A university robotics group wants a full-body powered exoskeleton for its own experiments and for demonstrations. The suit should follow its wearer's movements and take the weight of heavy loads. The group will study how people move and lift in it, change parts between trials, and show it to visitors.

The wearer is about 1.8 m tall and weighs up to 80 kg. The load hangs in slings beside the legs and starts on low stands. Its weight must reach the floor without passing through the wearer. If power fails or someone presses the stop, a raised load must stay up. One helper must be able to free the wearer without tools.

Use is indoors and dry, at 10 to 30 °C. Long sessions may draw on the laboratory's mains sockets or its compressed air (8 bar, DN 7.2 couplers).

The group has a general machine shop with printers, welding and an electronics bench. Local suppliers offer casting, moulding, sheet and tube work, composites, cutting, coating, rubber and textiles.

| Need | Target or limit |
|---|---|
| Payload | 80 kg, as 40 kg beside each leg |
| Lift off the stands, both feet down | at least 40 mm |
| Supply when untethered | 12.8 V battery, 180 W for 40 minutes |
| Mass without wearer | at most 70 kg |
| Height of the suit, standing | at most 1,900 mm |
| Knee to ankle | adjustable, 390 to 430 mm |
| Boots | size 42, 296 mm long, 106 mm wide |
| Unloaded movement | knee 90°, hip 60° forward, arm 80° sideways, elbow 80° |
| Emergency stop | ISO 13850, within the wearer's reach |
| Volume | 2 a year |
| Parts and outside work | at most €15,000 each |

# The design

**What 80 kg beside the legs asks of the joints**

Each side carries 40 kg, or 392 N. With the arm hanging 5° out, this load acts 328 mm outside the pivot that lifts the shoulder: 392 N × 0.328 m = 129 N·m. The arm's own weight brings that to about 147 N·m. This is the hardest driven joint.

Lifting from a squat would be harder still. At 66° of knee bend with the shank leaning 26°, the knee stands 420 × sin 26° = 184 mm ahead of the ankle. A load over the ankles adds 785 N × 0.184 m = 144 N·m to the roughly 121 N·m that the empty suit asks of both knees. The brief's loads start on stands, so the shoulders raise them and the knees only hold.

**Air cylinders or geared motors**

Fourteen axes need power: two at the waist, and four in each arm and two in each leg. Shared among them, €15,000 leaves €1,070 an axis before any frame is bought. A geared motor for 150 N·m would use up that share, and it is heavy at the end of a limb.

A 40 mm air cylinder pushes 1,257 mm² × 0.7 N/mm² = 880 N at 7 bar, and the 50 mm stroke size weighs about half a kilogram. The laboratory already has air. I use sixteen double-acting cylinders, each bridging a joint on ball eyes.

**Raising the shoulder**

A 40 mm cylinder across the back has a 147 mm lever: 880 N × 0.147 m = 129 N·m. That leaves nothing for the arm, so a 32 mm chest cylinder helps. Together they give about 164 N·m. At the top of the 12° travel the back lever is still 135 mm, and the pair gives about 150 N·m against 125. The shoulder centre rises 54 mm.

**Knees, hips and elbows**

The knee has a 40 mm cylinder on the outside of the leg, behind the pivot. Straight, its lever is 51 mm, so it gives 45 N·m. At 66° the lever is 77 mm and it gives 67. From straight to 100° it uses 120 of its 125 mm stroke.

The hip has a 25 mm cylinder, which pulls 412 mm² × 0.7 = 289 N. A pair gives about 39 N·m and needs about 29, but only with the trunk leant onto its 8° stop. Bolt upright the hips would need about 80. A larger hip cylinder would fix that at the cost of bulk beside the hanging arm, so I accept the lean. Straightened under load, the suit would tip backward, so the controller must hold the trunk on that stop from before the shoulders rise until they are down again. A switch at the trunk and one at each shoulder must tell it so.

Each elbow has a 32 mm cylinder, enough to curl about 9 kg. Ankles, shoulder rotation and hip rotation follow the wearer. Gas springs lift the toes, and a coil spring helps carry each leg sideways.

**A frame that goes round the wearer**

A soft suit would be lighter, but it would put the payload on the wearer's spine. A rigid frame therefore runs from a hook beyond each hand to a sole under each boot.

Each hook is S355, 17 mm wide and 8 mm thick. Even with the load 62 mm off its stem, 392 × 62 / 181 mm³ = 134 MPa.

The frame is welded S355 tube and plate. Welded 6061 would save mass but loses much of its strength beside each weld. The hip tube sees an estimated 260 MPa in a step with the payload, against 355 for the steel. Tubes are 16 to 30 mm across.

A single outer knee pivot would have to resist the leg's sideways moment alone. A tube crosses the front of the thigh to a second pivot, about 170 mm from the first between the middles of their hubs.

**One hinge, made twenty-four times**

Every plate hinge is a shoulder screw in two flanged PTFE-lined bushes. Hub and seat are plain turned sleeves, set flush with their plates' running faces and welded from behind. Plate thickness therefore stays out of the 0.2 mm end play. Bores and threads are finished after welding.

An 8 mm hardened dowel in an arc slot ends the travel of all but the inner knee pivots, which share the outer knees' stops. Plates that the load bends hardest across their thickness are 8 mm, and most others are 5 mm or less.

**Fitting one wearer after another**

Square struts slide over the shank tubes and are bolted at 20 mm steps, giving 380 to 440 mm from knee to ankle. The sole rails stand 124 mm apart inside, which leaves 9 mm on each side of the boot.

Chest and belly slide forward off six spigots. Eight ball lock pins hold them and the chest cylinders' feet, and the straps have cam buckles.

**Holding a load without power**

Twelve closed-middle valves in the back pack serve the upper body. The four leg cylinders carry their own valves, so each needs one supply hose and one lead from the pack. Two pilot-operated check valves trap the air in each leg cylinder. A stop cuts the coils and vents the manifold, but every cylinder keeps its air.

That air also loads the chest pins, and without power the upper body's valves lie behind the four screws of the pack's shell. So each fitting on an upper-body cylinder has a throttled push-button release. To let the shoulders down, the helper empties the chest cylinders from the front, then the back cylinders from under the pack, in short presses on each side in turn. Suction in the closed front chambers can hold back at most 1 bar, or 164 / 7 = 23 N·m, against the load's 125. The shoulders therefore sink onto their stops. If a load lands on its stand first, only the arm's own 18 N·m is left, and the helper presses the arm down the rest of the way. Then the pins come free. Each release is one more seal that can leak.

The red latching button faces forward over the right shoulder. Twelve force sensors feel the wearer move, and thumb sticks and a grip button command the shoulders.

**The pack**

The pack sits behind the shoulder blades, with nothing above the head. A 12.8 V, 12 Ah battery gives 154 Wh / 180 W = 0.85 h. A 10 Ah one would give 0.71 h when new but 0.57 h at 80% of its capacity, short of the 0.67 h asked. Eight 6 Ah cells, 32 mm across and 70 mm long, lie four by two in 132 × 90 × 65 mm, with the protection board at their ends. They have only a shrink sleeve, and the edges of the 120 × 70 mm window under them in the pack plate could chafe through it to a short. A 1 mm glass-epoxy sheet must still go between, and the foam above the battery gives way for it. The battery feeds a 150 W compressor with a 1.3 litre tank. A DN 7.2 plug under the pack takes laboratory air.

Hoses are 6 mm polyurethane. The upper body's hoses and the leads leave through a grommet on each side, and the legs' air comes from fittings on the front of the pack plate. Most run outside the frame with loose loops at shoulders and hips, and many are tied at the clavicle, upper arm, hip tube or thigh.

**Making two a year**

No shape repeats often enough to pay for a mould or die.

- Plates are laser cut. Frame tubes are sawn, or bent at two to two and a half diameters.
- Hubs, seats and bosses are turned.
- Covers are printed in PA12 powder, mostly with 2 to 4 mm walls and local screw bosses.
- Cylinder mounts and the manifold are 6061, which machines quickly.
- Cylinders, valves, bushes, rod ends and screws are bought.

**Assembly and service**

Each link is welded in a jig, finished, coated and bushed. The pelvis hangs on a stand. Belly, spine and chest go on, then legs downward and arms outward. Each cylinder is completed on the bench and bolted across its joint. The pack, the collar and chest covers and the hoses follow; straps and the other covers go on with their links.

The pack's shell comes off with four screws and no leads, because the switches sit on a fixed panel.

**Check against the brief**

- Payload 80 kg: not met until the trunk and shoulder switches are in, because the suit could straighten under load and tip backward. By calculation the joints and frame carry it, on both feet, trunk leant 8° and arms hanging. The shoulder's margin is about 12% before seal friction, so it needs a proof load. If that stalls, the regulator must go up to 8 bar, for 187 N·m.
- Lift of 40 mm: not shown under load. The hooks rise 51 mm, since the arm swings in and gives back 3. The frame's bending must be worked out, and may take 11 at most.
- Battery, 12.8 V and 180 W for 40 minutes: met, 51 minutes when new. The battery must be replaced at 90% of its capacity. It then holds 138 Wh against the 120 needed, or 46 minutes, which leaves 13% for a room at 10 °C.
- Room at up to 30 °C: not shown. The battery's temperature beside the running compressor must be measured.
- Mass: met on estimate. The working figure is 52 kg, but the pieces add up to nearer 60, of 70 allowed. To be weighed.
- Height: met, 1,689 mm to the pack's handle, or 1,709 mm with the shank at its longest, under the limit of 1,900.
- Knee to ankle: met, within 10 mm of any length asked.
- Boots: met, with 9 mm free on each side and at least 5 mm behind the heel.
- Movement: met. Knee 100°, hip 70°, arm 90°, elbow 90°, each 10° past the need. The hip's full range needs a bent knee, the leg turned slightly out and the arm held clear. In a deep squat or a high step the wearer's own legs must help.
- Load stays up: to be tested for leakage. If the shoulders sink, their cylinders need check valves like the legs'.
- Emergency stop to ISO 13850: to be tested. The circuit's performance level must be worked out, and a wearer must try reaching the button, 90 mm behind the back pad's face.
- Release without tools: to be tested, also with a load raised and no power. The push buttons on the chest and back cylinders let the shoulders down first, and how fast they sink is part of the test. So is a finger's room at each button, since the model doesn't show the buttons. Then the pins and buckles open by hand.
- Laboratory air: not met yet. The DN 7.2 plug fits, but the compressor starts at 8.5 bar, so on an 8 bar line it would run on and drain the battery. The controller must keep it off then. A mains charger's 2 A can't feed its 12.
- Volume: met, since nothing needs dedicated moulds or dies.
- Cost: not costed. Cylinders in place of motors, laser-cut steel and printed covers serve it, but all must be priced against the €15,000.

The weak spots are my own trade-offs, which the group has yet to agree to. The payload cannot be raised from a squat or held away from the body, and walking with it is not rated. The controller must free a leg to swing only while the shoulders are down, which it can't tell without their switches. An outstretched arm holds about 1.5 kg. The compressor suits occasional lifts, and steady work needs the air line.

The model below still lacks the sheet under the battery and the trunk and shoulder switches, and I won't release it for lifting without them. The switches' places, what trips them and a way for their leads are still to be worked out, since the row for leads in each of the pack plate's grommets is full. The hips need about (80 − 29) / 8 = 6.4 N·m more for each degree that the trunk straightens, and have 10 to spare, so the trunk's switch must trip within 1.5° of the stop.

design.py (build123d, millimetres) builds the pieces and their assembly, and ends with product, the parts list, where each made piece names the folder of its shop programs. Part 1 of 5:

FILE: design.py
"""Full-body pneumatic lifting exoskeleton: welded steel links, sixteen air cylinders and printed covers.

Sizes are those of the wearer's left side (+x), standing upright."""

import math
from collections import defaultdict, namedtuple
from contextlib import contextmanager
from functools import cache

from build123d import *


X, Y, Z = Vector(1, 0, 0), Vector(0, 1, 0), Vector(0, 0, 1)
UP = (Align.CENTER, Align.CENTER, Align.MIN)


def leaning(origin, angle):
    """A plane that faces forward, its top leaning back by angle."""
    return Plane(origin, x_dir=X, z_dir=(-Y).rotate(Axis.X, -angle))


def on(plane, u, v, w=0):
    """The point at u, v in a plane, w above it."""
    return plane.from_local_coords((u, v, w))


def shifted(plane, u, v, w=0):
    return Plane(on(plane, u, v, w), x_dir=plane.x_dir, z_dir=plane.z_dir)


def facing(origin, normal, toward=None):
    """A plane with that normal, its x as near to toward as it can be."""
    normal = Vector(normal).normalized()
    toward = Vector(toward or (Y if abs(normal.X) > 0.9 else X))
    return Plane(origin, x_dir=toward - normal * toward.dot(normal), z_dir=normal)


def lapped(path, leg, along, normal, toward, lift):
    """The plane of a plate that lies on one straight of a tube, lift from its axis; x points across the tube."""
    run = (path[leg + 1] - path[leg]).normalized()
    normal = facing(path[leg], run, normal).x_dir
    across = run.cross(normal)
    return Plane(path[leg] + run * along + normal * lift, x_dir=across * math.copysign(1, across.dot(Vector(toward))), z_dir=normal)


def polar(radius, angle):
    return radius * math.cos(math.radians(angle)), radius * math.sin(math.radians(angle))


def both(*half):
    """A row of points or corners, followed by its mirror image in x."""
    return [*half, *((-x, *rest) for x, *rest in reversed(half))]


def path_from(origin, *points):
    return [origin + Vector(*point) for point in points]


# ---------------------------------------------------------------- Stock and hinges
Tube = namedtuple("Tube", "d wall bend")
SPINE_TUBE, HIP_TUBE, STOUT_TUBE = Tube(30, 2, 75), Tube(30, 2.5, 60), Tube(25, 2, 50)
FRAME_TUBE, MAIN_TUBE, BACK_TUBE, LIGHT_TUBE = Tube(22, 2, 44), Tube(22, 1.5, 44), Tube(16, 2.5, 32), Tube(16, 1.5, 32)
BELLY_TUBE, TOE_TUBE = MAIN_TUBE._replace(wall=1.2), LIGHT_TUBE._replace(wall=1.2)  # these two carry only covers
STOUT_R, MAIN_R, LIGHT_R = STOUT_TUBE.d / 2, MAIN_TUBE.d / 2, LIGHT_TUBE.d / 2
HEAVY, MEDIUM, PLATE, SHEET, THIN, WEBBING = 8, 6, 5, 3, 2, 2  # heavy plate where the load bends it across its thickness
WALL, COVER_RIM = 2, 4  # printed covers, and the width of the rim round a sunk face
SLIP = 0.2  # play of a spigot or tube in a laser-cut hole
CLEAR = {3: 3.4, 4: 4.5, 5: 5.5, 6: 6.6, 8: 9}
INSERT_D, INSERT_LENGTH, INSERT_HOLE = 6, 8, 11
COVER_BOSS, HEAD_ROOM, COVER_GRIP = 14, 11, 7  # across a cover's screw boss and its counterbore, and under the screw's head
STRAP_WIDTH, WASHER = 25, 1.2  # a wide washer spreads each screw's load on webbing
LAP, BITE, TAIL = WEBBING + 0.2, 20, 80  # a cam buckle is sewn to one end, and the other runs on over it as a tail to pull
SPIGOT_ROOT, SPIGOT_COLLAR, SPIGOT_REACH, SPIGOT_PIN, SPIGOT_PLAY = 14, 3, 32, 20, 0.3  # chest and belly slide off six spigots to let the wearer in
SPIGOT_BORES = {FRAME_TUBE: 13, BACK_TUBE: 5}
LockPin = namedtuple("LockPin", "d grip head")
HOOP_LOCK, CHEST_LOCK, EYE_LOCK, PIN_PLAY = LockPin(5, MAIN_TUBE.d, 12), LockPin(5, LIGHT_TUBE.d, 12), LockPin(8, 40, 15), 0.1  # ball lock pins, pulled by hand

# Hubs and seats are plain sleeves. Each stands on the table with its plate's running face and is welded from behind, so the plate's thickness is no part of the end play.
Hinge = namedtuple("Hinge", "name pin span thread thread_length head head_height bore bush flange hub outside seat pilot", defaults=[0])  # hub, outside: across the hub and across the seat
LARGE = Hinge("Large", 16, 25, 12, 18, 24, 11, 18, 12, 24, 25, 25, 18)  # ISO 7379 shoulder screw 16 x 25, ISO 3547 bushes 16 x 18 x 12
LONG = LARGE._replace(name="Long", span=40, seat=24, pilot=10)  # ISO 7379 16 x 50: its shoulder goes on into the seat, and takes the tilt off its thread
HIP_HINGE = LONG._replace(name="Hip", span=45, hub=HIP_TUBE.d, seat=35, pilot=15)  # ISO 7379 16 x 60: it bears suit and payload on one leg
SMALL = Hinge("Small", 12, 20, 10, 16, 18, 8, 14, 9, 20, 22, 22, 16)  # ISO 7379 shoulder screw 12 x 20, ISO 3547 bushes 12 x 14 x 9
BUSH_FLANGE, END_PLAY, SHOULDER_PLAY = 1, 0.1, 0.03
SLEEVE_EDGE, BUSH_CHAMFER = 0.3, BUSH_FLANGE  # a hub's bore is chamfered by the bush's wall, for the bend under its flange
GAP = BUSH_FLANGE + END_PLAY  # between the two plates of a hinge
HUB_RELIEF = (24, HIP_HINGE.bush, HIP_HINGE.span - 2 * GAP - HIP_HINGE.bush)  # a hip hub is chambered between its bushes
LARGE_HOLE, SMALL_HOLE, HIP_HOLE = LARGE.outside + SLIP, SMALL.outside + SLIP, HIP_HINGE.hub + SLIP
STOP_PIN, STOP_PRESS, STOP_SLOT, STOP_RADIUS = 8, 0.02, 8.5, 23  # a hardened dowel in an arc slot ends each hinge's travel
STOP_LOBE, STOP_RIM = 11, 10  # plate round the dowel, and beyond the slot's middle
STOP_LENGTHS = {PLATE: 10, HEAVY: 16}

# ---------------------------------------------------------------- Cylinders and gas springs
Eye = namedtuple("Eye", "bore ball neck width head thick")
BIG_EYE, SMALL_EYE = Eye(8, 20, 10.5, 22, 28, 8), Eye(6, 14, 8, 16, 20, 6)
REAR_BEARING = BIG_EYE._replace(ball=18, head=22, thick=7)  # ISO 12240-1 GE 12 C on two misalignment bushes
ANKLE_EYE, STUD_THREAD, STUD_PITCH, STUD_TIP, STUD_LENGTH = Eye(10, 19.05, 13, 14, 28, 10.5), 10, 1.5, 48, 29  # ISO 12240-4 male rod end M10
STRUT_EYE = 30  # from a ball's centre to the end of its shank
MOUNT_FLANGE, MOUNT_LUG, BEARING_PRESS = 5, 30, 0.02  # a rear mount is bolted to the cap, and its bearing pressed in with retaining compound
Ram = namedtuple("Ram", "bore stroke rod outside clock", defaults=[0])  # clock: from the front port round to the rear one
RAMS = {"Trunk": Ram(32, 80, 12, 38, 180), "Flexion": Ram(32, 125, 12, 38, 180), "Limb": Ram(32, 125, 12, 38), "Hip": Ram(25, 125, 10, 31)}
RAMS["Back"] = Ram(40, 50, 16, 47)  # with a chest cylinder it raises a shoulder under the full payload
RAMS["Knee"] = RAMS["Back"]._replace(stroke=125)
CAP, NOSE, REAR_PORT, FRONT_PORT, ROD_THREAD_LENGTH = 20, 2, 10, 12, 22
MOUNT_RECESS, NOSE_PLAY = NOSE + 0.3, 0.1  # a rear mount is centred on its cap's nose
# Round cylinders of the CG1 pattern: each flat cap has a centring nose and four tapped holes on a square. Every rod is ordered with a pitch of 1.25.
Frame = namedtuple("Frame", "body nose square screw screw_depth neck thread jam_nut rod_end eye")  # body: over both caps, less the stroke; eye: from the rear ball's centre to the cap
FRAMES = {25: Frame(69, 14, 16.5, 5, 7.5, 18, 10, 5, 43, 27), 32: Frame(71, 18, 20, 5, 8, 18, 10, 5, 43, 22), 40: Frame(78, 25, 26, 6, 12, 20, 12, 6, 50, 22)}
REAR_MOUNTS = {25: ("Small rear mount", "Mount screw"), 32: ("Rear mount", "Low mount screw"), 40: ("Large rear mount", "Large mount screw")}
G18, G14, PORT_DEPTH, PORT_DRILL = 9.73, 13.16, 6, 8.8  # G1/8 and G1/4 ports
HOSE, ELBOW_HEIGHT, ELBOW_REACH, PILOT_HEIGHT = 6, 10, 20, 24  # push-in fittings for 6 x 4 hose
WORKING_BAR, HIGHEST_BAR = 7, 8
PAYLOAD = 80  # kg, half of it beside each leg: the trunk leans, the arms hang, and the shoulders raise it 55 mm
Gas = namedtuple("Gas", "extended stroke tube newtons")
GAS_SPRINGS = {"Belly": Gas(280, 100, 114, 30), "Ankle": Gas(214, 60, 90, 25)}  # the chest's own weight nearly closes the first; two of the second lift a toe with 3 N m
GAS_TUBE, GAS_ROD, GAS_STUD = 15, 6, 9
BOSS_D, BOSS_SPIGOT, EYE_BOSS, EYE_POST, PACK_POST, PACK_POST_D = 16, 12, 16, 40, 60, 14
BOSS_HOLE, BOSS_THREAD = BOSS_SPIGOT + SLIP, 20
PIN_BOSS = EYE_LOCK.grip - BIG_EYE.width - (PLATE - 1)  # a chest cylinder's foot is pinned to it
Tab = namedtuple("Tab", "thick reach radius thread")
LUG, STRUT_TAB, COVER_TAB = Tab(HEAVY, 28, 10, 8), Tab(MEDIUM, 22, 7.5, 6), Tab(PLATE, 22, 7, 5)

# ---------------------------------------------------------------- Skeleton
THIGH, SHANK, ANKLE_HEIGHT, UPPER_ARM = 430, 420, 89, 300
HIP = Vector(0, 65, 894)
LEG = HIP + X * 120
KNEE = LEG - Z * THIGH
ANKLE = KNEE - Z * SHANK
SHOULDER = Vector(300, 135, 1405)
ELBOW = SHOULDER - Z * UPPER_ARM
SACRUM = HIP + Y * 155  # rear face of the sacrum plate
UPPER_BACK, LOWER_BACK = Vector(0, 155, 1470), Vector(0, 155, 1290)  # rear faces of the back plates
SPINE_RISE, HIP_SPREAD, BLADE_SPREAD = 108, 95, 45  # pivots on those plates
THIGH_OUT = 95  # thigh tube from the middle of the leg
KNEE_OUT = THIGH_OUT - MAIN_R - HEAVY - GAP
SHANK_OUT = KNEE_OUT + LIGHT_R
YOKE_IN, ROOT_BACK, ROOT_UP = 82, 47, 14  # the three shoulder hinges from the shoulder's centre
HEEL_BACK, ROLL_DROP = 101, 20
KNUCKLE_TOP = LONG.hub / 2 + HIP_HINGE.seat  # the rotation seat stands on the flexion hub
KNUCKLE_OUT = LEG.X + THIGH_OUT + MAIN_R + 2 * HEAVY + GAP + HIP_HINGE.outside / 2  # and is welded along the knuckle plate

Motion = namedtuple("Motion", "axis low high left right")
AXES = {
    "side bend": Motion(Y, -9, 9, 0, 0),
    "spine pitch": Motion(X, -6, 8, 0, 0),
    "shoulder lift": Motion(-Y, 0, 12, 0, 0),
    "shoulder flexion": Motion(-X, -25, 75, 11, 4),
    "shoulder abduction": Motion(-Y, -14, 90, 8, 1),  # below 0 the arm hangs plumb under a raised shoulder
    "shoulder rotation": Motion(Z, -25, 50, 20, 15),
    "elbow": Motion(-X, 5, 90, 29, 39),
    "hip abduction": Motion(-Y, -1, 25, -1, -1),  # with both hips on their inward stops the legs still pass each other
    "hip rotation": Motion(Z, -20, 25, -3, 5),
    "hip flexion": Motion(-X, -25, 70, -21, 22),
    "knee": Motion(X, 0, 100, 5, 7),
    "ankle pitch": Motion(-X, -28, 28, 18, -15),
    "ankle roll": Motion(Y, -12, 12, -1, -2),
}

# The middle of the seat's face, the way to the hub, the size, the stop dowel's angle, the way it runs in its slot, the seat's and the hub's plate, and the dowel's radius.
Pivot = namedtuple("Pivot", "at way size stop sense seat_plate hub_plate radius", defaults=[PLATE, PLATE, STOP_RADIUS])
PIVOTS = {
    "side bend": Pivot(SACRUM + Z * SPINE_RISE, Y, LONG, 270, -1, HEAVY, HEAVY, 55),
    "spine pitch": Pivot(Vector(SPINE_TUBE.d / 2 - GAP, 190, 1064), X, LONG, 250, 1, HEAVY, HEAVY, 42),
    "shoulder lift": Pivot(UPPER_BACK + X * BLADE_SPREAD, Y, LONG, 270, 1, HEAVY, HEAVY, 55),
    "shoulder flexion": Pivot(SHOULDER - X * YOKE_IN, -X, LARGE, 200, 1, HEAVY, PLATE),
    "shoulder abduction": Pivot(SHOULDER + Y * ROOT_BACK, Y, LARGE, 240, -1),
    "shoulder rotation": Pivot(SHOULDER + Z * ROOT_UP, Z, LARGE, 270, -1, HEAVY, HEAVY),
    "elbow": Pivot(ELBOW + X * (MAIN_R + HEAVY + GAP), -X, LARGE, 135, 1, PLATE, HEAVY, 32),
    "hip abduction": Pivot(SACRUM + X * HIP_SPREAD, Y, HIP_HINGE, 165, 1, HEAVY, HEAVY, 50),
    "hip rotation": Pivot(HIP + (KNUCKLE_OUT, 0, KNUCKLE_TOP), Z, HIP_HINGE, 270, -1, HEAVY, HEAVY, 26),
    "hip flexion": Pivot(LEG + X * (THIGH_OUT + MAIN_R + HEAVY), X, LONG, 140, 1, HEAVY, HEAVY, 26),
    "knee": Pivot(KNEE + X * KNEE_OUT, X, SMALL, 180, -1, HEAVY, HEAVY, 32),
    "inner knee": Pivot(KNEE - X * KNEE_OUT, -X, SMALL, None, 0),
    "ankle roll": Pivot(ANKLE + (0, HEEL_BACK, -ROLL_DROP), Y, LONG, 90, 1, HEAVY, HEAVY),
}


def tab_on(path, tube, tab, leg, along, normal, toward):
    """The free face of a tab that is welded on a tube, at its tapped hole."""
    return shifted(lapped(path, leg, along, normal, toward, tube.d / 2 + tab.thick), tab.reach, 0)


def parting(path, leg, along):
    """Where a tube that runs from front to back comes apart: the plane of the front tube's end, its z pointing forward."""
    run = (path[leg + 1] - path[leg]).normalized()
    return facing(path[leg] + run * along, -run)


def pin_seat(joint, tube, toward):
    out = facing(joint.origin, joint.z_dir, toward).x_dir
    return facing(on(joint, 0, 0, SPIGOT_PIN) + out * (tube.d / 2), out, joint.z_dir)


# ---------------------------------------------------------------- Pelvis and belly
GROIN = leaning((0, -184, 1005), -8)  # face of the groin cover, at its widest
GROIN_DEPTH = 27
GROIN_ROWS = [(-208, 16, -38, 24, -52), (-155, 46, 0, 57, -32), (2, 75, 0, 87, -26), (80, 40, 0, 53, -26), (90, 42, -18, 47, -26)]  # height; half width and depth of face, then of rim
GROIN_SCREWS = both((64, 0), (33, 66))
GROIN_VENTS = both((4, 64), (12, 64), (20, 64), (30, 46), (25, 36), (22, 18), (5, 20), (40, -130))
HOOP_FRONT = -(GROIN_DEPTH + SHEET + STRUT_TAB.thick + MAIN_R)
HOOP_PATH = [on(GROIN, 30, -95, HOOP_FRONT), on(GROIN, 125, -95, HOOP_FRONT), HIP + (182, -95, 45), HIP + (182, 80, 71), SACRUM + (135, -HEAVY - MAIN_R, 71), SACRUM + (0, -HEAVY - MAIN_R, 71)]
HOOP_JOINT = parting(HOOP_PATH, 2, 85)
HOOP_PIN = pin_seat(HOOP_JOINT, FRAME_TUBE, Z)
HOOP_PINS = [facing(tuple(spot), HOOP_PIN.z_dir) for spot in both(HOOP_PIN.origin)]
FRONT_HOOP_PATH = [Vector(*point) for point in both(HOOP_JOINT.origin, HOOP_PATH[2], HOOP_PATH[1])]
REAR_HOOP_PATH = [Vector(*point) for point in both(on(HOOP_JOINT, 0, 0, -SPIGOT_COLLAR), *HOOP_PATH[3:5])]
BELLY_TAB = tab_on(HOOP_PATH, FRAME_TUBE, STRUT_TAB, 0, 12, GROIN.z_dir, Z)
BRACE_TAB = tab_on(HOOP_PATH, FRAME_TUBE, STRUT_TAB, 1, 58, (0.8, -0.55, 0.2), Z)
WAIST_LUG = tab_on(HOOP_PATH, FRAME_TUBE, LUG, 2, 135, (-1, 0, -0.15), Z)
WAIST_EYE = facing(on(WAIST_LUG, 0, 0, -LUG.thick), -WAIST_LUG.z_dir)  # right over the hoop, clear of the hip tube and the hanging forearm
STAY_BEHIND = -(GROIN_DEPTH + SHEET + LIGHT_R)
FLANK_PATH = [on(GROIN, 15, 32, STAY_BEHIND), on(GROIN, 126, 32, STAY_BEHIND), Vector(174, -70, 1098)]
BELLY_SPRING_TAB = tab_on(FLANK_PATH, LIGHT_TUBE, STRUT_TAB, 0, 75, (0, -0.85, 0.53), Z)
BRACE_TOP_TAB = tab_on(FLANK_PATH, LIGHT_TUBE, STRUT_TAB, 0, 76, (0, 0.9, 0.4), -Z)
FLANK_DEPTH, FLANK_SCREWS = 14, [(-22, 0), (22, 0)]
FLANK = lapped(FLANK_PATH, 1, 80, (0.84, -0.45, -0.3), Z, LIGHT_R + SHEET)  # back of the flank cover
FLANK_OUTLINE = [(62, -46), (40, 52), (-40, 84), (-54, 62), (-34, -82)]

# ---------------------------------------------------------------- Torso
SPINE_Y = UPPER_BACK.Y - HEAVY - SPINE_TUBE.d / 2
SPINE_PATH = [Vector(0, 178, 1095), Vector(0, SPINE_Y, 1205), Vector(0, SPINE_Y, 1500)]
VERTEBRAE = [50, 66, 82, 98]  # along the spine's first straight
CHEST = leaning((0, -268, 1231), 20)  # face of the breast cover
BREAST_WIDTH, BREAST_HEIGHT, BREAST_RIM, STERNUM_DEPTH = 116, 122, 20, 45
BREAST_SCREWS = both((41, -45), (41, 45))
CHEST_EYE = (41, 86)
BEHIND_STERNUM = -(STERNUM_DEPTH + PLATE + LIGHT_R)
THROAT = leaning(on(CHEST, 0, 160, BEHIND_STERNUM), 30)  # the collar tubes lie in this plane behind the collar cover
COLLAR_PATH = [on(CHEST, 14, 5, BEHIND_STERNUM), on(THROAT, 14, 0), on(THROAT, 84, 122), Vector(100, -32, 1495), Vector(100, 62, 1495), UPPER_BACK + (68, -50, 25), UPPER_BACK + (68, -HEAVY, 25)]
COLLAR_JOINT = parting(COLLAR_PATH, 3, 52)
COLLAR_PIN = pin_seat(COLLAR_JOINT, LIGHT_TUBE, X)
FRONT_COLLAR_PATH, REAR_COLLAR_PATH = [*COLLAR_PATH[:4], COLLAR_JOINT.origin], [on(COLLAR_JOINT, 0, 0, -SPIGOT_COLLAR), *COLLAR_PATH[4:]]
COLLAR_STAND = 62
COLLAR = shifted(THROAT, 0, 39, COLLAR_STAND)  # face of the collar cover
COLLAR_OUTLINE, COLLAR_DEPTH, COLLAR_SCREWS = both((26, -68), (79, 68)), 30, both((18, 15))
NECK = Plane(COLLAR_PATH[3] + Y * 16, x_dir=X, z_dir=-Y)
NECK_SCREWS, NECK_VENT, NECK_CHEEK = [(-14, 24), (24, 60)], (10, 46), 24
RIB_Y = LOWER_BACK.Y - HEAVY - LIGHT_R
RIB_PATH = [on(CHEST, 3, -22, BEHIND_STERNUM), on(CHEST, 52, -22, BEHIND_STERNUM), Vector(181, -95, 1284), Vector(181, 60, 1284), Vector(125, RIB_Y, LOWER_BACK.Z), Vector(24, RIB_Y, LOWER_BACK.Z)]
RIB_JOINT = parting(RIB_PATH, 2, 100)
RIB_PIN = pin_seat(RIB_JOINT, LIGHT_TUBE, -Z)
FRONT_RIB_PATH, REAR_RIB_PATH = [*RIB_PATH[:3], RIB_JOINT.origin], [on(RIB_JOINT, 0, 0, -SPIGOT_COLLAR), *RIB_PATH[3:]]
WING_TAB = tab_on(RIB_PATH, LIGHT_TUBE, COVER_TAB, 1, 160, (0.75, -0.65, -0.14), Z)
RIB_SPRING_TAB = tab_on(RIB_PATH, LIGHT_TUBE, STRUT_TAB, 2, 55, (0.88, 0, -0.48), -Z)  # in a lean to the side the spring passes behind the flank cover
RIB_LUG = tab_on(RIB_PATH, LIGHT_TUBE, LUG, 3, 48, (0.8, 0.6, 0.26), -Z)
WING = Plane(on(CHEST, BREAST_WIDTH / 2 + 1, 0), x_dir=X.rotate(Axis((0, 0, 0), CHEST.y_dir), 36), z_dir=CHEST.z_dir.rotate(Axis((0, 0, 0), CHEST.y_dir), 36))  # face of the chest wing
WING_FACE = [(2, -61, 0), (68, -12, 0), (131, 115, 0), (85, 180, 0), (19, 48, 0), (2, 52, 0)]
WING_RIM = [(18, -72, -20), (90, -22, -20), (152, 80, -12), (206, 128, -34), (122, 188, -20)]
WING_BOSS, WING_FOOT = 25, 4
BACK_EYE, UPPER_POST, LOWER_POST = (35, -34), (40, 48), (108, -28)  # on the back plates
BACK_BOARD = Plane((0, SPINE_Y - SPINE_TUBE.d / 2 - SHEET, 1350), x_dir=X, z_dir=-Y)  # its front face
BACK_PAD, BACK_SENSOR = 20, (48, 60)  # a sensor under each shoulder blade: their sum leans the trunk, their difference bends it
STRAP = Plane(on(BACK_BOARD, 108, 0), x_dir=-Y, z_dir=X.rotate(Axis.Y, -12))
SHOULDER_WEBBING, STRAP_FRONT, STRAP_BUCKLE = 38, 212, 5
SHOULDER_STRAP = [(1, 2), (1, 52), (125, 110), (STRAP_FRONT + LAP, 45), (STRAP_FRONT + LAP, STRAP_BUCKLE - TAIL)]
SHOULDER_BUCKLE_STRAP = [(1, -2), (1, -85), (140, -100), (STRAP_FRONT, -35), (STRAP_FRONT, STRAP_BUCKLE + BITE)]
STRAP_SCREWS = [facing(on(STRAP, WEBBING, v), -Y) for v in (-13, 13)]
BELT_TAB = tab_on(HOOP_PATH, FRAME_TUBE, COVER_TAB, 4, 85, -Y, -Z)
BELT, BELT_WIDTH = Plane((0, HIP.Y, BELT_TAB.origin.Z)), 75
BELT_FRONT, BELT_SIDE = -150, [(161, -70), (157, 62), (112, BELT_TAB.origin.Y - HIP.Y - WEBBING / 2)]
BELT_PATH = [(-TAIL, BELT_FRONT - LAP), (105, BELT_FRONT - LAP), *both(*BELT_SIDE), (-105, BELT_FRONT), (BITE, BELT_FRONT)]

# ---------------------------------------------------------------- Arm
CLAVICLE_Y = UPPER_BACK.Y + GAP - STOUT_R
CLAVICLE_PATH = [Vector(93, CLAVICLE_Y, 1478), Vector(200, CLAVICLE_Y, 1478), Vector(166, -25, 1468), Vector(141, -185, 1428)]
CHEST_LUG = tab_on(CLAVICLE_PATH, STOUT_TUBE, LUG, 2, 40, (-0.87, 0, 0.5), Z)
FLEXION_LUG = tab_on(CLAVICLE_PATH, STOUT_TUBE, LUG, 2, 155, Z, X)
BLADE_EYE = (154, -55)  # the back cylinder has a lever of 147, and of 135 at the top of the lift
FLEXION_EYE, ABDUCTION_EYE = polar(82, 107), polar(70, 218)  # the flexion cylinder passes over the rotation screw of a raised arm
STAY_PATH = path_from(SHOULDER + (8, ROOT_BACK + LIGHT_R, 0), (0, 0, -45), (0, 0, -354))
STAY_LUG = tab_on(STAY_PATH, LIGHT_TUBE, LUG, 0, 296, Y, -X)
ELBOW_TOP_EYE, ELBOW_EYE = (-20, -8), (-23, -117)
UPPER_ARM_TUBE = 260
ARM_PAD = Plane(SHOULDER + (-48, -MAIN_R - SHEET, -150), x_dir=X, z_dir=-Y)  # back of the upper arm pad
ARM_PAD_THICK, ARM_PAD_SCREWS, ARM_PAD_VENTS = 14, [(0, -22), (0, 22)], [(0, 38), *both((20, -14))]
FOREARM = ELBOW + X * (HEAVY + GAP)
FOREARM_PATH = path_from(FOREARM, (0, -8, -45), (0, -62, -170), (0, -50, -425))
BEAM = Plane(FOREARM_PATH[2], x_dir=X, z_dir=X.cross(FOREARM_PATH[1] - FOREARM_PATH[2]))  # at the tube's tip; y runs back to the elbow
SHELL_ROWS = [(-8, 1, 32, 28), (15, 2, 38, 30), (85, 2, 43, 32), (185, 2, 50, 34), (254, 3, 50, 36), (290, -10, 46, 36), (325, -29, 40, 34)]  # along, height of the middle, width, depth
SHELL_FIN = [(105, 4), (150, -42), (205, -48), (262, 4)]
BEAM_SCREWS, BEAM_SEAT = [50, 78, 205], 18
FOREARM_PAD = Plane((-46, 308, -22), x_dir=X.rotate(Axis.Y, -18), z_dir=(-Z).rotate(Axis.Y, -18))  # its face on the arm, in the beam's frame
GRIP_ROWS = [(-24, 68, 32, 62), (-46, 72, 32, 52), (-58, 78, 28, 40), (-95, 92, 32, 40), (-112, 99, 30, 38), (-122, 106, 38, 54), (-150, 116, 36, 50), (-157, 117, 26, 38)]  # below the beam, along, width, length
GRIP_INSERT, BUTTON_D, BUTTON_LENGTH = -13, 12, 18
BUTTON = Plane((0, 38, -38), x_dir=X, z_dir=-Y)  # under the forefinger, in the beam's frame
STICK, STICK_LENGTH = Plane((0, 101, BUTTON.origin.Z), x_dir=X, z_dir=Y), 22  # under the thumb, in the beam's frame
GRIP_LEAD = facing(on(STICK, 0, 0, 5 - STICK_LENGTH), X)
GRIP_RECESS = facing((0, 85, -136), (0, -1, -0.4))
HOOK_PATH, HOOK_WIDTH, HOOK_THICK = [(-30, 0), (24, 0), (40, 62), (17, 75)], 17, HEAVY
SENSOR_D, SENSOR_THICK = 20, 4
CAP_FOOT, CAP_FLOOR, CAP_SCREW = 11, 36.5, facing((-21, 0, 16.5), -X)  # the knee encoder's cap, from the seat's face

# ---------------------------------------------------------------- Leg
LINK_TOP, LINK_BACK = KNUCKLE_TOP + GAP + HEAVY + 22, SACRUM.Y - HIP.Y + GAP + HEAVY + HIP_TUBE.d / 2
HIP_PATH = path_from(HIP, (HIP_SPREAD, LINK_BACK, 0), (198, LINK_BACK, 0), (KNUCKLE_OUT, 0, LINK_TOP))  # from hub to hub, inside the hanging arm
HIP_NOTCHES = [facing(HIP_PATH[0], Y), facing(HIP_PATH[-1], Z)]  # the tube's ends are notched to sit on both hubs
NOTCH_SETBACK = 8  # leaves the horns of a notch blunt
HIP_TUBE_PATH = [HIP_PATH[0] + X * NOTCH_SETBACK, HIP_PATH[1], HIP_PATH[2] + (HIP_PATH[1] - HIP_PATH[2]).normalized() * NOTCH_SETBACK]
HIP_SPRING = {"wire": 2.8, "outer": 22, "active_coils": 16, "free_length": 83}  # 5.5 N a mm: its 149 N carry the leg's weight in abduction
POST_D, POST_LENGTH, POST_SPACING, POST_NECK, POST_GROOVE, SPRING_RISE = 12, 37, 98, 8, 4, 15  # a hook rides in a smooth groove
POST_GROOVES = [HEAVY - 1 + SPRING_RISE + lift for lift in (0, GAP + HEAVY)]  # one serves on the hip plate, the other on the sacrum plate
SPRING_LENGTH = POST_SPACING + POST_NECK + HIP_SPRING["wire"] + 1.2  # over the middle of the hooks' wire, with the hip on its inward stop
SACRUM_POST = Vector(40, 88)
ABDUCTION_POST = SACRUM_POST + polar(POST_SPACING, -28) - X * HIP_SPREAD
HIP_EYE, KNEE_TOP_EYE, KNEE_EYE = (-64, 44), (40, -64), (53, -58)  # the knee cylinder bottoms 2 mm behind the stop, as a second guard
THIGH_TOP, THIGH_TUBE = NOTCH_SETBACK, 390  # its top is notched to sit on the hip's seat
BUMPER_D, BUMPER_LENGTH, BUMPER_SQUEEZE = 28, 20, 4  # it meets the thigh tube 4 degrees before the knee is straight
KNEE_BUMPER, BUMPER_POST = (BUMPER_SQUEEZE - MAIN_R - BUMPER_D / 2, 58), 37
CROSS_OUT, CROSS_IN, CROSS_AHEAD = THIGH_OUT + MAIN_R - STOUT_R, -(KNEE_OUT + GAP + PLATE + STOUT_R), -2 * math.sqrt(MAIN_R * STOUT_R)  # it lies on the thigh plate and the thigh tube
CROSS_PATH = path_from(LEG, (CROSS_OUT, CROSS_AHEAD, -42), (CROSS_OUT, CROSS_AHEAD, -155), (75, -84, -225), (10, -122, -310), (CROSS_IN, -78, -362), (CROSS_IN, -20, -409))
HIP_LUG = tab_on(CROSS_PATH, STOUT_TUBE, LUG, 2, 84, (0.87, 0, -0.4), -Y)
CUFF_TABS = [tab_on(CROSS_PATH, STOUT_TUBE, COVER_TAB, 2, along, (-0.35, 0.94, 0), Z) for along in (22, 62)]
CUFF_CENTRE, CUFF_TOP, CUFF_BOTTOM, CUFF_WALL = -6, (-150, 86), (-335, 72), 4  # height and inner radius
CUFF_OUTLINE = [(-88, -168, 8), (-30, -268, 46), (-14, -284, 44), (48, -222, 24), (66, -160, 10)]
CUFF_VENTS = [(36, -168), (-12, -318)]
CUFF_EAR, CUFF_STRAP = 82, Plane(LEG + (CUFF_CENTRE, 0, -210))
Strap = namedtuple("Strap", "name out screw crown radius")  # two halves, screwed on out from the middle, that meet in a buckle at the crown
THIGH_STRAP = Strap("Thigh", CUFF_EAR, -37, 86, 56)
CUFF_SENSOR = facing(LEG + (CUFF_CENTRE, -81, -195), Y)
HOOP_OUT = SHANK_OUT + LIGHT_R + SHEET / 2
SHIN_TURN, SHIN_STAND = 20, 100  # the shin cover faces a little outward
SHIN = Plane((-Y).rotate(Axis.Z, SHIN_TURN) * SHIN_STAND, x_dir=X.rotate(Axis.Z, SHIN_TURN), z_dir=(-Y).rotate(Axis.Z, SHIN_TURN))  # middle of the hoops' front, from the knee
SHIN_CORNER = (HOOP_OUT - SHIN.origin.X) / SHIN.x_dir.X
SHIN_HOOP = [(HOOP_OUT, 24), on(SHIN, SHIN_CORNER, 0), on(SHIN, -62, 0), (-HOOP_OUT, -55), (-HOOP_OUT, 24)]
SHIN_HOOPS, HOOP_WIDTH = (-55, -115), 18
CALF_STRAP = Strap("Calf", HOOP_OUT + SHEET / 2, 15, 68, 44)
SHIN_SCREWS = [(u, z) for z in SHIN_HOOPS for u in (-32, 32)]
SHIN_PAD, SHIN_PAD_THICK, SHIN_PADS = facing(KNEE + on(SHIN, 0, sum(SHIN_HOOPS) / 2, -SHEET / 2), -SHIN.z_dir), 20, 2  # layers of foam between the hoops and the shin
SHIN_OUTLINE, SHIN_TIP, SHIN_DEPTH = both((63, -178), (64, -28)), (0, -210), 27
GUARD_ARC, GUARD_SHELF = [(-74, 4), (0, 26), (88, -6)], -16
GUARD_OUTLINE = [(-74, GUARD_SHELF, 0), (78, GUARD_SHELF, 0), (82, 232, 6), (-22, 182, -80), (-34, 14, 40)]
SHANK_TOP, SHANK_TUBE, SHANK_HOLES = 36, 240, range(145, 266, 20)  # holes from the knee: they set the shank's length from 380 to 440
SHANK_PATH = path_from(KNEE, (0, 0, -SHANK_TOP), (0, 0, -SHANK_TOP - SHANK_TUBE))
STRUT_BAR, STRUT_TOP, STRUT_BORE, STRUT_DRILL = 20, 170, 150, 16.25
STRUT_FOOT, ANKLE_NUT = 26, 5  # above the ankle: the eye's stud goes 22 into the strut, and a jam nut keeps it square
STRUT_LENGTH = SHANK - STRUT_TOP - STRUT_FOOT
SLEEVE_D, SLEEVE_LENGTH, SLEEVE_HOLE = 8, 12, 8.5  # the bolts end inside dome-headed sleeve nuts, so that one leg can't hook the other
STRUT_HOLES, STRUT_FRONT_HOLES = (15, 35, 55, 75, 95, 115), (65, 85, 168, 184)  # from the strut's top
STRUT_BOLT, SPRING_BOLT = 15, 75  # the lower bolt carries the heel spring, which so keeps its travel at every length
STIRRUP_OUT = SHANK_OUT - ANKLE_EYE.width / 2 - EYE_BOSS
HEEL_EYE = 62
STOP_POST, STOP_POST_LENGTH = 12, 34
HEEL_STOP, TOE_STOP = STRUT_FOOT + 4, 75  # up the strut from the ankle: the front post bears the suit when a heel lifts
ANKLE_STOPS = [tuple(Vector(out * (STRUT_BAR + STOP_POST + SLIP) / 2, up).rotate(Axis.Z, end))[:2] for out, up, end in ((1, HEEL_STOP, AXES["ankle pitch"].low), (-1, TOE_STOP, AXES["ankle pitch"].high))]  # each strut meets two such posts
TREAD, SOLE_SHEET, RAIL_OUT, RAIL_HEIGHT, RAIL_HEEL = 12, 2, 62, 18, 30
SOLE = TREAD + SOLE_SHEET - ANKLE_HEIGHT  # top of the sole plate, from the ankle
BLOCK_D, BLOCK_THICK, BLOCK_RISE, BLOCKS = 48, 15, 10, (-132, 50)
TOE_WINDOWS, HEEL_WINDOWS = [(-38, -200, 38, -156), (-42, -144, 42, -100)], [(-40, 18, 40, 47), (-38, 57, 38, 85)]  # through sole plate and treads
ARCH_OUT, ARCH_AHEAD, TOE_RIM = RAIL_OUT + PLATE + LIGHT_R, -172, 2  # the arch leaves 69 over the sole plate for a toe cap
ARCH_PATH = path_from(ANKLE, *both((ARCH_OUT, ARCH_AHEAD, SOLE), (ARCH_OUT, ARCH_AHEAD, TOE_RIM)))
TOE_TABS = [tab_on(ARCH_PATH, TOE_TUBE, COVER_TAB, 1, ARCH_OUT + x, Z, way) for x, way in ((-17, -Y), (17, -Y), (0, Y))]
TOE = Plane(ANKLE + (0, ARCH_AHEAD, TOE_RIM))  # middle of the arch
TOE_ROWS, TOE_VENTS = [(-51, 38, 8), (-39, 64, 15), (-18, 77, 23), (20, 70, 36), (63, 60, 52)], both((30, 24), (42, 44))  # along, half width, height
BOOT_ROWS = [(0, -222, 68, 50), (22, -226, 70, 53), (46, -221, 68, 51), (60, -192, 66, 48), (68, -150, 64, 45), (82, -108, 62, 43), (108, -74, 57, 41), (150, -56, 53, 42), (205, -58, 56, 46)]  # height, toe, heel, half width
HEEL_SENSOR = Plane(ANKLE + (0, 30, SOLE + BOOT_ROWS[1][0]))  # under the insole
INSTEP_SCREW, INSTEP_LEAN = -22, 40  # the strap draws the boot down and back, under the toe arch
INSTEP = Plane(ANKLE + (0, INSTEP_SCREW, SOLE + BLOCK_RISE), x_dir=X, z_dir=(-Y).rotate(Axis.X, INSTEP_LEAN))
BOOT_STRAP = Strap("Boot", RAIL_OUT + PLATE, 0, 108, 46)  # pulled into the boot's tongue

# ---------------------------------------------------------------- Back pack
PACK_PLATE = 6
PACK = Plane((0, UPPER_BACK.Y + PACK_POST + PACK_PLATE, 1425), x_dir=-X, z_dir=Y)  # rear face of the pack plate
PACK_WIDTH, PACK_HEIGHT, PACK_DEPTH, PACK_CORNER, PACK_WALL = 330, 376, 172, 55, 2
PACK_MOUNTS = both((UPPER_POST[0], UPPER_BACK.Z + UPPER_POST[1] - PACK.origin.Z), (LOWER_POST[0], LOWER_BACK.Z + LOWER_POST[1] - PACK.origin.Z))
SHELL_SCREWS = both((156, -112), (156, 104))
HOSE_WINDOW, GROMMET = (101, 70, 147, 112), 2  # one in each side of the pack plate
TANK_AT, TANK_D, TANK_LENGTH, TANK_TOP = (0, -122), 90, 260, 100
TANK_FEET, TANK_PORTS, FOOT = both((60, -51), (60, 51)), (-75, -38, 0, 50), 6
TANK_ELBOW = 210  # the way its inlet points
TANK_AXIS = TANK_TOP - 4 - TANK_D / 2
SHOP_AIR_AT, PLUG_BODY, PLUG_NOSE, PLUG_HOLE = 29, 24, 20, 18  # a supply line's plug stands out through the switch panel, so that its coupler is in the open
SHOP_AIR_PORT = facing((SHOP_AIR_AT, -TANK_D / 2 - 4, TANK_AXIS), -Y)
DRAIN_PORT = facing((0, -TANK_D / 2 - 4, TANK_AXIS), -Y)
PUMP_AT, PUMP_FEET = (-78, 2), both((45, -36), (45, 36))
BATTERY_AT, BATTERY = (72, 4), (132, 90, 65)
CLAMP_WIDTH, CLAMP_WINDOW, CLAMP_SCREWS = 104, 36, [(30, -60), (30, 60), (-38, -60), (-38, 60)]
BATTERY_PAD, PAD_SQUEEZE = 6, 2
CLAMP_HEIGHT = BATTERY[2] + BATTERY_PAD - PAD_SQUEEZE
RELAY_AT = (-72, 60)
BOARD, BOARD_HOLES, STANDOFF = (100, 76, 1.6), both((45, -33), (45, 33)), 18
BOARD_LEVELS = [CLAMP_HEIGHT + SHEET + STANDOFF + k * (STANDOFF + BOARD[2]) for k in range(3)]
MANIFOLD_AT, MANIFOLD, GALLERY = (0, 128), (196, 52, 24), 11.8
DUMP_VALVE = facing(on(PACK, MANIFOLD[0] / 2, MANIFOLD_AT[1], MANIFOLD[2] / 2), -X, -Z)
GALLERY_PLUG = facing(on(PACK, -MANIFOLD[0] / 2, MANIFOLD_AT[1], MANIFOLD[2] / 2), X)
BRANCH_OUT, BRANCH_HOLE = 70, 26  # the legs take their air from the underside of the manifold
MANIFOLD_SCREWS = both((91, -22), (91, 22))
EXHAUST_OUT, EXHAUST_LEVEL, SILENCER_OUT = 13, 9, 56  # an exhaust gallery on each side of the pressure gallery, for ports 3 and 5
EXHAUST_ENDS = [facing((end * MANIFOLD[0] / 2, out * EXHAUST_OUT, EXHAUST_LEVEL), X * end) for out in (1, -1) for end in (1, -1)]
SILENCERS = [facing((x, out * MANIFOLD[1] / 2, EXHAUST_LEVEL), Y * out) for out in (1, -1) for x in (SILENCER_OUT, -SILENCER_OUT)]
STATIONS = [14 * (k - 5.5) for k in range(12)]
VALVE_HEIGHT, VALVE_SCREW, VALVE_PORT, VALVE_FEED = 30, 20, 8, 4
STOP_BUTTON_AT, PANEL_HOLE = (126, 156), 22.3  # it faces forward over the right shoulder, for the wearer or a helper; IEC 60947-5-1 hole
PANEL, PANEL_WIDTH, PANEL_DEPTH = Plane((0, -PACK_HEIGHT / 2, 0), x_dir=X, z_dir=-Y), 100, 130  # under the pack and fast on its plate, so the shell has no wires
PANEL_SCREWS, FINGER_HOLE = both((43, -174)), 28
MAIN_SWITCH_AT, FUSE_AT, CHARGE_FUSE_AT, CHARGE_SOCKET_AT, SMALL_PANEL = (-22, 108), (6, 114), (26, 114), (22, 90), 12
FAN_AT, FAN, FAN_THICK, FAN_SCREWS = (0, 72), 60, 15, both((25, -25), (25, 25))
PACK_SEAM = 60
HANDLE_SPAN, HANDLE_BACK, HANDLE_SCREW, HANDLE_RIB = 130, 105, 88, 16
BRACKET_STAND, BRACKET_LENGTH, BRACKET_WIDTH, LEG_VALVE_AT, LEG_VALVE_THICK = 5, 127, 38, 88, 18
LEG_VALVE_SCREWS, LEG_VALVE_PORTS, LEG_VALVE_MOUTH = both((25, 0)), {"rear outlet": -14, "inlet": 0, "front outlet": 14}, 26
TWIN_OUTLET = 6.5  # each outlet feeds one chamber, and pilots the other chamber's blocking valve
COIL_WIDTH, COIL_HEIGHT, VALVE_TIE = 28, 24, 36
LEG_VALVE_PIECES = {"Hip": ("Valve bracket", "Bracket screw", "Hip valve tie"), "Knee": ("Knee valve bracket", "Knee bracket screw", "Knee valve tie")}

# ---------------------------------------------------------------- Sockets and cable ties
BANK = ["chest", "flexion", "elbow", "waist", "back", "abduction"]  # each half of the valve bank, from its end inward
SOCKET_HEIGHT = 2.5  # middle of a JST PH socket's mouth above its board


def socket_row(angle, along):
    """Sockets at their places along the edge of a board that faces that angle: the middle of each mouth, and the angle."""
    reach = (BOARD[0] if angle % 180 == 0 else BOARD[1]) / 2
    spots = {name: Vector(reach, place).rotate(Axis.Z, angle) for name, place in along.items()}
    return {name: (round(spot.X, 2), round(spot.Y, 2), angle) for name, spot in spots.items()}


def spaced(pitch, *names):
    return {name: (k - (len(names) - 1) / 2) * pitch for k, name in enumerate(names)}


DRIVER_SOCKETS = {
    **socket_row(90, spaced(9.5, "hip", "knee", *BANK)),
    **socket_row(180, spaced(11, "knee sensor", "cuff sensor", "shin sensor", "heel sensor", "back sensor")),
    **socket_row(0, {"bus": 0}),
}
CONTROLLER_SOCKETS = {
    **socket_row(90, {"dump": -36, "stop": -28, "right grip": -16, "right forearm sensor": -4, "right arm sensor": 4, "left grip": 16, "left forearm sensor": 28, "left arm sensor": 36}),
    **socket_row(180, spaced(11, "fan", "relay", "supply", "pressure")),
    **socket_row(0, spaced(28, "left bus", "right bus")),
}
TIE_EYE, TIE_EYE_R, TIE_THICK, TIE_WIDTH = 23, 11, 1.5, 7.6  # the lines run through the eye, beside the tube


def tie_on(path, leg, along, toward):
    run = (path[leg + 1] - path[leg]).normalized()
    return facing(path[leg] + run * along, run, toward)


TIES = {
    "clavicle tie": ("blade", tie_on(CLAVICLE_PATH, 1, 128, (-0.3, 0, -1))),
    "arm tie": ("upper", tie_on([SHOULDER, ELBOW], 0, 115, (0.45, -1, 0))),
    "hip tie": ("link", tie_on(HIP_PATH, 1, 95, (0.3, 0, -1))),
    "thigh tie": ("thigh", tie_on([LEG + X * THIGH_OUT, KNEE + X * THIGH_OUT], 0, 235, Y)),
}

HANDED = {"Front collar", "Front rib", "Rear rib", "Clavicle", "Hip tube", "Cross tube", "Flank cover", "Chest wing", "Neck cover", "Forearm shell", "Shin guard", "Thigh cuff"}


# ================================================================ Shared features
def outline(*corners):
    """A face whose edge runs anticlockwise round circles (x, y, r); r = 0 is a sharp corner, and a negative r a hollow."""
    if len(corners) == 1:
        return Pos(*corners[0][:2]) * Face(Wire.make_circle(corners[0][2]))
    sides = []
    for (x0, y0, r0), (x1, y1, r1) in zip(corners, corners[1:] + corners[:1]):
        angle = math.atan2(y1 - y0, x1 - x0) - math.acos((r0 - r1) / math.hypot(x1 - x0, y1 - y0))
        out = Vector(math.cos(angle), math.sin(angle))
        sides.append((Vector(x0, y0) + out * r0, Vector(x1, y1) + out * r1))
    edges = []
    for (start, end), (following, _) in zip(sides, sides[1:] + sides[:1]):
        edges.append(Edge.make_line(start, end))
        if (following - end).length > 1e-6:
            edges.append(Edge.make_tangent_arc(end, end - start, following))
    return Face(Wire(edges))


def polygon(points):
    return Face(Wire.make_polygon([Vector(*point) for point in points]))


def stop_hole(joint):
    return (*polar(PIVOTS[joint].radius, PIVOTS[joint].stop), STOP_PIN - STOP_PRESS)


def stop_lobe(joint):
    return (*stop_hole(joint)[:2], STOP_LOBE)


def stop_rim(joint):
    """The corners of a plate's edge round its stop slot."""
    pivot, motion = PIVOTS[joint], AXES[joint]
    first, last = sorted(pivot.stop + pivot.sense * angle for angle in (motion.low, motion.high))
    return [(*polar(pivot.radius, first), STOP_LOBE), (0, 0, pivot.radius + STOP_RIM), (*polar(pivot.radius, last), STOP_LOBE)]


def stop_slot(joint, x=0, y=0, side=1):
    """The arc that the stop dowel of a joint runs along, less its play at each end."""
    pivot, motion = PIVOTS[joint], AXES[joint]
    play = math.degrees((STOP_SLOT - STOP_PIN) / 2 / pivot.radius)
    spots = [polar(pivot.radius, pivot.stop + pivot.sense * angle) for angle in (motion.low + play, (motion.low + motion.high) / 2, motion.high - play)]
    return Edge.make_three_point_arc(*[(side * (x + u), y + v) for u, v in spots])


def plate(thick, corners, holes=(), slots=(), windows=()):
    """A flat piece about z = 0, with holes (x, y, d), stop slots and windows."""
    with BuildPart() as flat:
        with BuildSketch():
            add(outline(*corners))
            for window in windows:
                add(outline(*window), mode=Mode.SUBTRACT)
            for arc in slots:
                SlotArc(arc, STOP_SLOT, mode=Mode.SUBTRACT)
            for x, y, d in holes:
                with Locations((x, y)):
                    Circle(d / 2, mode=Mode.SUBTRACT)
        extrude(amount=thick / 2, both=True)
    return flat.part


def drilled(points, d):
    return [(x, y, d) for x, y in points]


def window(x0, y0, x1, y1, r=6):
    return [(x0 + r, y0 + r, r), (x1 - r, y0 + r, r), (x1 - r, y1 - r, r), (x0 + r, y1 - r, r)]


def centre_line(points, radius):
    """Straights through the points, with a bend of that radius at each corner."""
    edges, start = [], points[0]
    for before, corner, after in zip(points, points[1:], points[2:]):
        into, out = (corner - before).normalized(), (after - corner).normalized()
        setback = radius * math.tan(math.radians(into.get_angle(out)) / 2)
        edges.append(Edge.make_line(start, corner - into * setback))
        start = corner + out * setback
        edges.append(Edge.make_tangent_arc(corner - into * setback, into, start))
    return Wire([*edges, Edge.make_line(start, points[-1])])


def tube_frame(path):
    """A bent tube's own frame: it starts along x, and its first bend turns toward y."""
    return Plane(path[0], x_dir=path[1] - path[0], z_dir=(path[1] - path[0]).cross(path[2] - path[1]))


def bent_tube(path, tube, pins=()):
    """It has a cross hole under each lock pin's plane."""
    with BuildPart() as bent:
        with BuildSketch(Plane.YZ):
            Circle(tube.d / 2)
            Circle(tube.d / 2 - tube.wall, mode=Mode.SUBTRACT)
        sweep(path=centre_line([tube_frame(path).to_local_coords(point) for point in path], tube.bend))
        for pin in pins:
            with Locations(seen_from(tube_frame(path), pin)):
                bores((CHEST_LOCK.d + PIN_PLAY, -tube.d - 1, 1))
    return bent.part


def strip(path, thick, width, radius, screws=(), d=CLEAR[5]):
    """A strip on edge along a path in the XY plane; radius is that of its middle. It has a hole under each screw's plane."""
    points = [Vector(*point) for point in path]
    with BuildPart() as band:
        with BuildSketch(Plane(points[0], x_dir=Z, z_dir=points[1] - points[0])):
            Rectangle(width, thick)
        sweep(path=centre_line(points, radius))
        for screw in screws:
            with Locations(screw):
                bores((d, -SHEET - WEBBING, 0))
    return band.part


def rounds(*steps, mode=Mode.ADD):
    """Adds round steps (diameter, from z, to z) to the part being built, at its current locations."""
    for d, start, end in steps:
        with Locations((0, 0, (start + end) / 2)):
            Cylinder(d / 2, abs(end - start), mode=mode)


def bores(*steps):
    rounds(*steps, mode=Mode.SUBTRACT)


def block(x0, x1, y0, y1, z0, z1, mode=Mode.ADD):
    with Locations(((x0 + x1) / 2, (y0 + y1) / 2, (z0 + z1) / 2)):
        Box(abs(x1 - x0), abs(y1 - y0), abs(z1 - z0), mode=mode)


def hexagon(flats, start, end, mode=Mode.ADD):
    extrude(polygon([(*polar(flats / math.sqrt(3), 60 * k), start) for k in range(6)]), amount=end - start, dir=Z, mode=mode)


def turned(*steps, bore=0, edge=0.5):
    """A round piece with a through bore, and a lead-in chamfer on every edge of its two ends."""
    with BuildPart() as piece:
        rounds(*steps)
        if bore:
            Hole(bore / 2)
        if edge:
            ends = piece.edges().filter_by(GeomType.CIRCLE).group_by(Axis.Z)
            chamfer(ends[0] + ends[-1], edge)
    return piece.part

def straight_tube(tube, length):
    return turned((tube.d, 0, length), bore=tube.d - 2 * tube.wall, edge=0)


def tray(face, depth, flare):
    """A bevelled cover with its face on z = 0 inside a raised rim, open behind, its edge flare wider all round."""

    def level(z, inset=0):
        grow = flare * (1 - z) / (1 + depth) - inset
        return Pos(0, 0, z) * (Face(face.outer_wire().offset_2d(grow, kind=Kind.INTERSECTION)) if grow else face)

    with BuildPart() as cover:
        loft([level(1), level(-depth)], ruled=True)
        loft([level(-WALL, WALL), level(-depth, WALL)], ruled=True, mode=Mode.SUBTRACT)
        extrude(level(0, COVER_RIM), amount=1, dir=Z, mode=Mode.SUBTRACT)
    return cover.part


def insert_bosses(points, depth):
    """Bosses behind a cover's face, each with a hole for an insert in its end."""
    with Locations(*points):
        rounds((COVER_BOSS, -depth, -1))
        bores((INSERT_D, -depth, INSERT_HOLE - depth))


def seen_from(origin, plane):
    """A plane in the frame of a piece whose origin is that point or plane."""
    frame = origin.location if isinstance(origin, Plane) else Pos(origin)
    return Plane(frame.inverse() * plane.location)


# ================================================================ Hinge parts, bosses and tabs
def hub(size):
    with BuildPart() as piece:
        add(turned((size.hub, 0, size.span - 2 * GAP), edge=SLEEVE_EDGE))
        Hole(size.bore / 2)
        chamfer(piece.edges().filter_by(GeomType.CIRCLE).group_by(SortBy.RADIUS)[0], BUSH_CHAMFER)
    return piece.part


def seat(size):
    with BuildPart() as piece:
        add(turned((size.outside, -size.seat, 0), edge=SLEEVE_EDGE))
        Hole(size.thread / 2)
        if size.pilot:
            bores((size.pin, -size.pilot, 0))
            chamfer(piece.edges().group_by(Axis.Z)[-1].sort_by(SortBy.RADIUS)[0], SLEEVE_EDGE)
    return piece.part


def boss(length, tapped=True, outside=BOSS_D):
    """A stand-off with a spigot for its plate, tapped M8 or bored for a pin, and a nose that leaves a ball eye room to tilt."""
    with BuildPart() as piece:
        rounds((BOSS_SPIGOT, 1 - PLATE, 0), (outside, 0, length))
        chamfer(piece.edges().sort_by(Axis.Z)[-1], (outside - BOSS_SPIGOT) / 2)
        chamfer(piece.edges().sort_by(Axis.Z)[0], 0.5)
        Hole((6.8 if tapped else EYE_LOCK.d + PIN_PLAY) / 2)
        if tapped:
            bores((BIG_EYE.bore, length - BOSS_THREAD, length))
    return piece.part


def tab(size):
    """Its tapped hole is at the origin, and the tube lies under x = -reach."""
    root = -size.reach - 5
    return plate(size.thick, [(0, 0, size.radius), (root, size.radius - 2, 2), (root, 2 - size.radius, 2)], [(0, 0, size.thread)])


def spigot_diameters(*tubes):
    return [tube.d - 2 * tube.wall - SPIGOT_PLAY for tube in tubes]


def tube_spigot(rear, front):
    """Its root is welded into the rear tube; the front tube slides on up to the collar, and a lock pin goes through both."""
    root, nose = spigot_diameters(rear, front)
    with BuildPart() as spigot:
        add(turned((root, -SPIGOT_COLLAR - SPIGOT_ROOT, 0), (rear.d, -SPIGOT_COLLAR, 0), (nose, 0, SPIGOT_REACH), edge=1))
        Hole(SPIGOT_BORES[rear] / 2)
        with Locations(Plane((0, 0, SPIGOT_PIN), z_dir=X)):
            Hole((CHEST_LOCK.d + PIN_PLAY) / 2)
    return spigot.part


def make_hoop_spigot():
    return tube_spigot(FRAME_TUBE, BELLY_TUBE)


def make_chest_spigot():
    return tube_spigot(BACK_TUBE, LIGHT_TUBE)


def make_stop_post():
    return turned((STOP_POST, 0, STOP_POST_LENGTH), edge=0)


def make_bumper_post():
    return turned((STOP_POST, 0, BUMPER_POST), edge=0)


def make_spring_post():
    with BuildPart() as post:
        add(turned((POST_D, 0, POST_LENGTH)))
        with Locations(*[(0, 0, z) for z in POST_GROOVES]):
            bores((POST_D, -POST_GROOVE / 2, POST_GROOVE / 2))
            rounds((POST_NECK, -POST_GROOVE / 2, POST_GROOVE / 2))
    return post.part


def make_hip_hub():
    with BuildPart() as piece:
        add(hub(HIP_HINGE))
        bores(HUB_RELIEF)
    return piece.part


def make_hip_seat():
    return seat(HIP_HINGE)


def make_long_hub():
    return hub(LONG)


def make_long_seat():
    return seat(LONG)


def make_large_hub():
    return hub(LARGE)


def make_small_hub():
    return hub(SMALL)


def make_large_seat():
    return seat(LARGE)


def make_small_seat():
    return seat(SMALL)


def make_eye_boss():
    return boss(EYE_BOSS)


def make_ankle_boss():
    with BuildPart() as piece:
        add(turned((BOSS_SPIGOT, 1 - PLATE, 0), (BOSS_D, 0, EYE_BOSS)))
        Hole(ANKLE_EYE.bore / 2)
    return piece.part


def make_pin_boss():
    return boss(PIN_BOSS, tapped=False)


def make_eye_post():
    return boss(EYE_POST)


def make_pack_post():
    return boss(PACK_POST, outside=PACK_POST_D)


def cap_holes(ram):
    half = FRAMES[ram.bore].square / 2
    return both((half, -half), (half, half))


def rear_mount(ram):
    """Its bearing's centre is the origin, and the bolt runs along x. The cap's four screws set the ports square to that bolt."""
    size = FRAMES[ram.bore]
    with BuildPart() as mount:
        with BuildSketch(Plane.XZ):
            add(outline((0, 0, MOUNT_LUG / 2), (MOUNT_LUG / 2, size.eye, 0), (-MOUNT_LUG / 2, size.eye, 0)))
            split(bisect_by=Plane.YZ)
        revolve()
        Box(REAR_BEARING.thick, 2 * MOUNT_LUG, 2 * MOUNT_LUG, mode=Mode.INTERSECT)
        rounds((ram.outside, size.eye - MOUNT_FLANGE, size.eye))
        bores((size.nose + NOSE_PLAY, size.eye - MOUNT_RECESS, size.eye))
        with Locations(*cap_holes(ram)):
            Hole(CLEAR[size.screw] / 2)
        with Locations(Plane.YZ):
            Hole((REAR_BEARING.head - BEARING_PRESS) / 2)
    return mount.part


def make_small_rear_mount():
    return rear_mount(RAMS["Hip"])


def make_rear_mount():
    return rear_mount(RAMS["Limb"])


def make_large_rear_mount():
    return rear_mount(RAMS["Knee"])
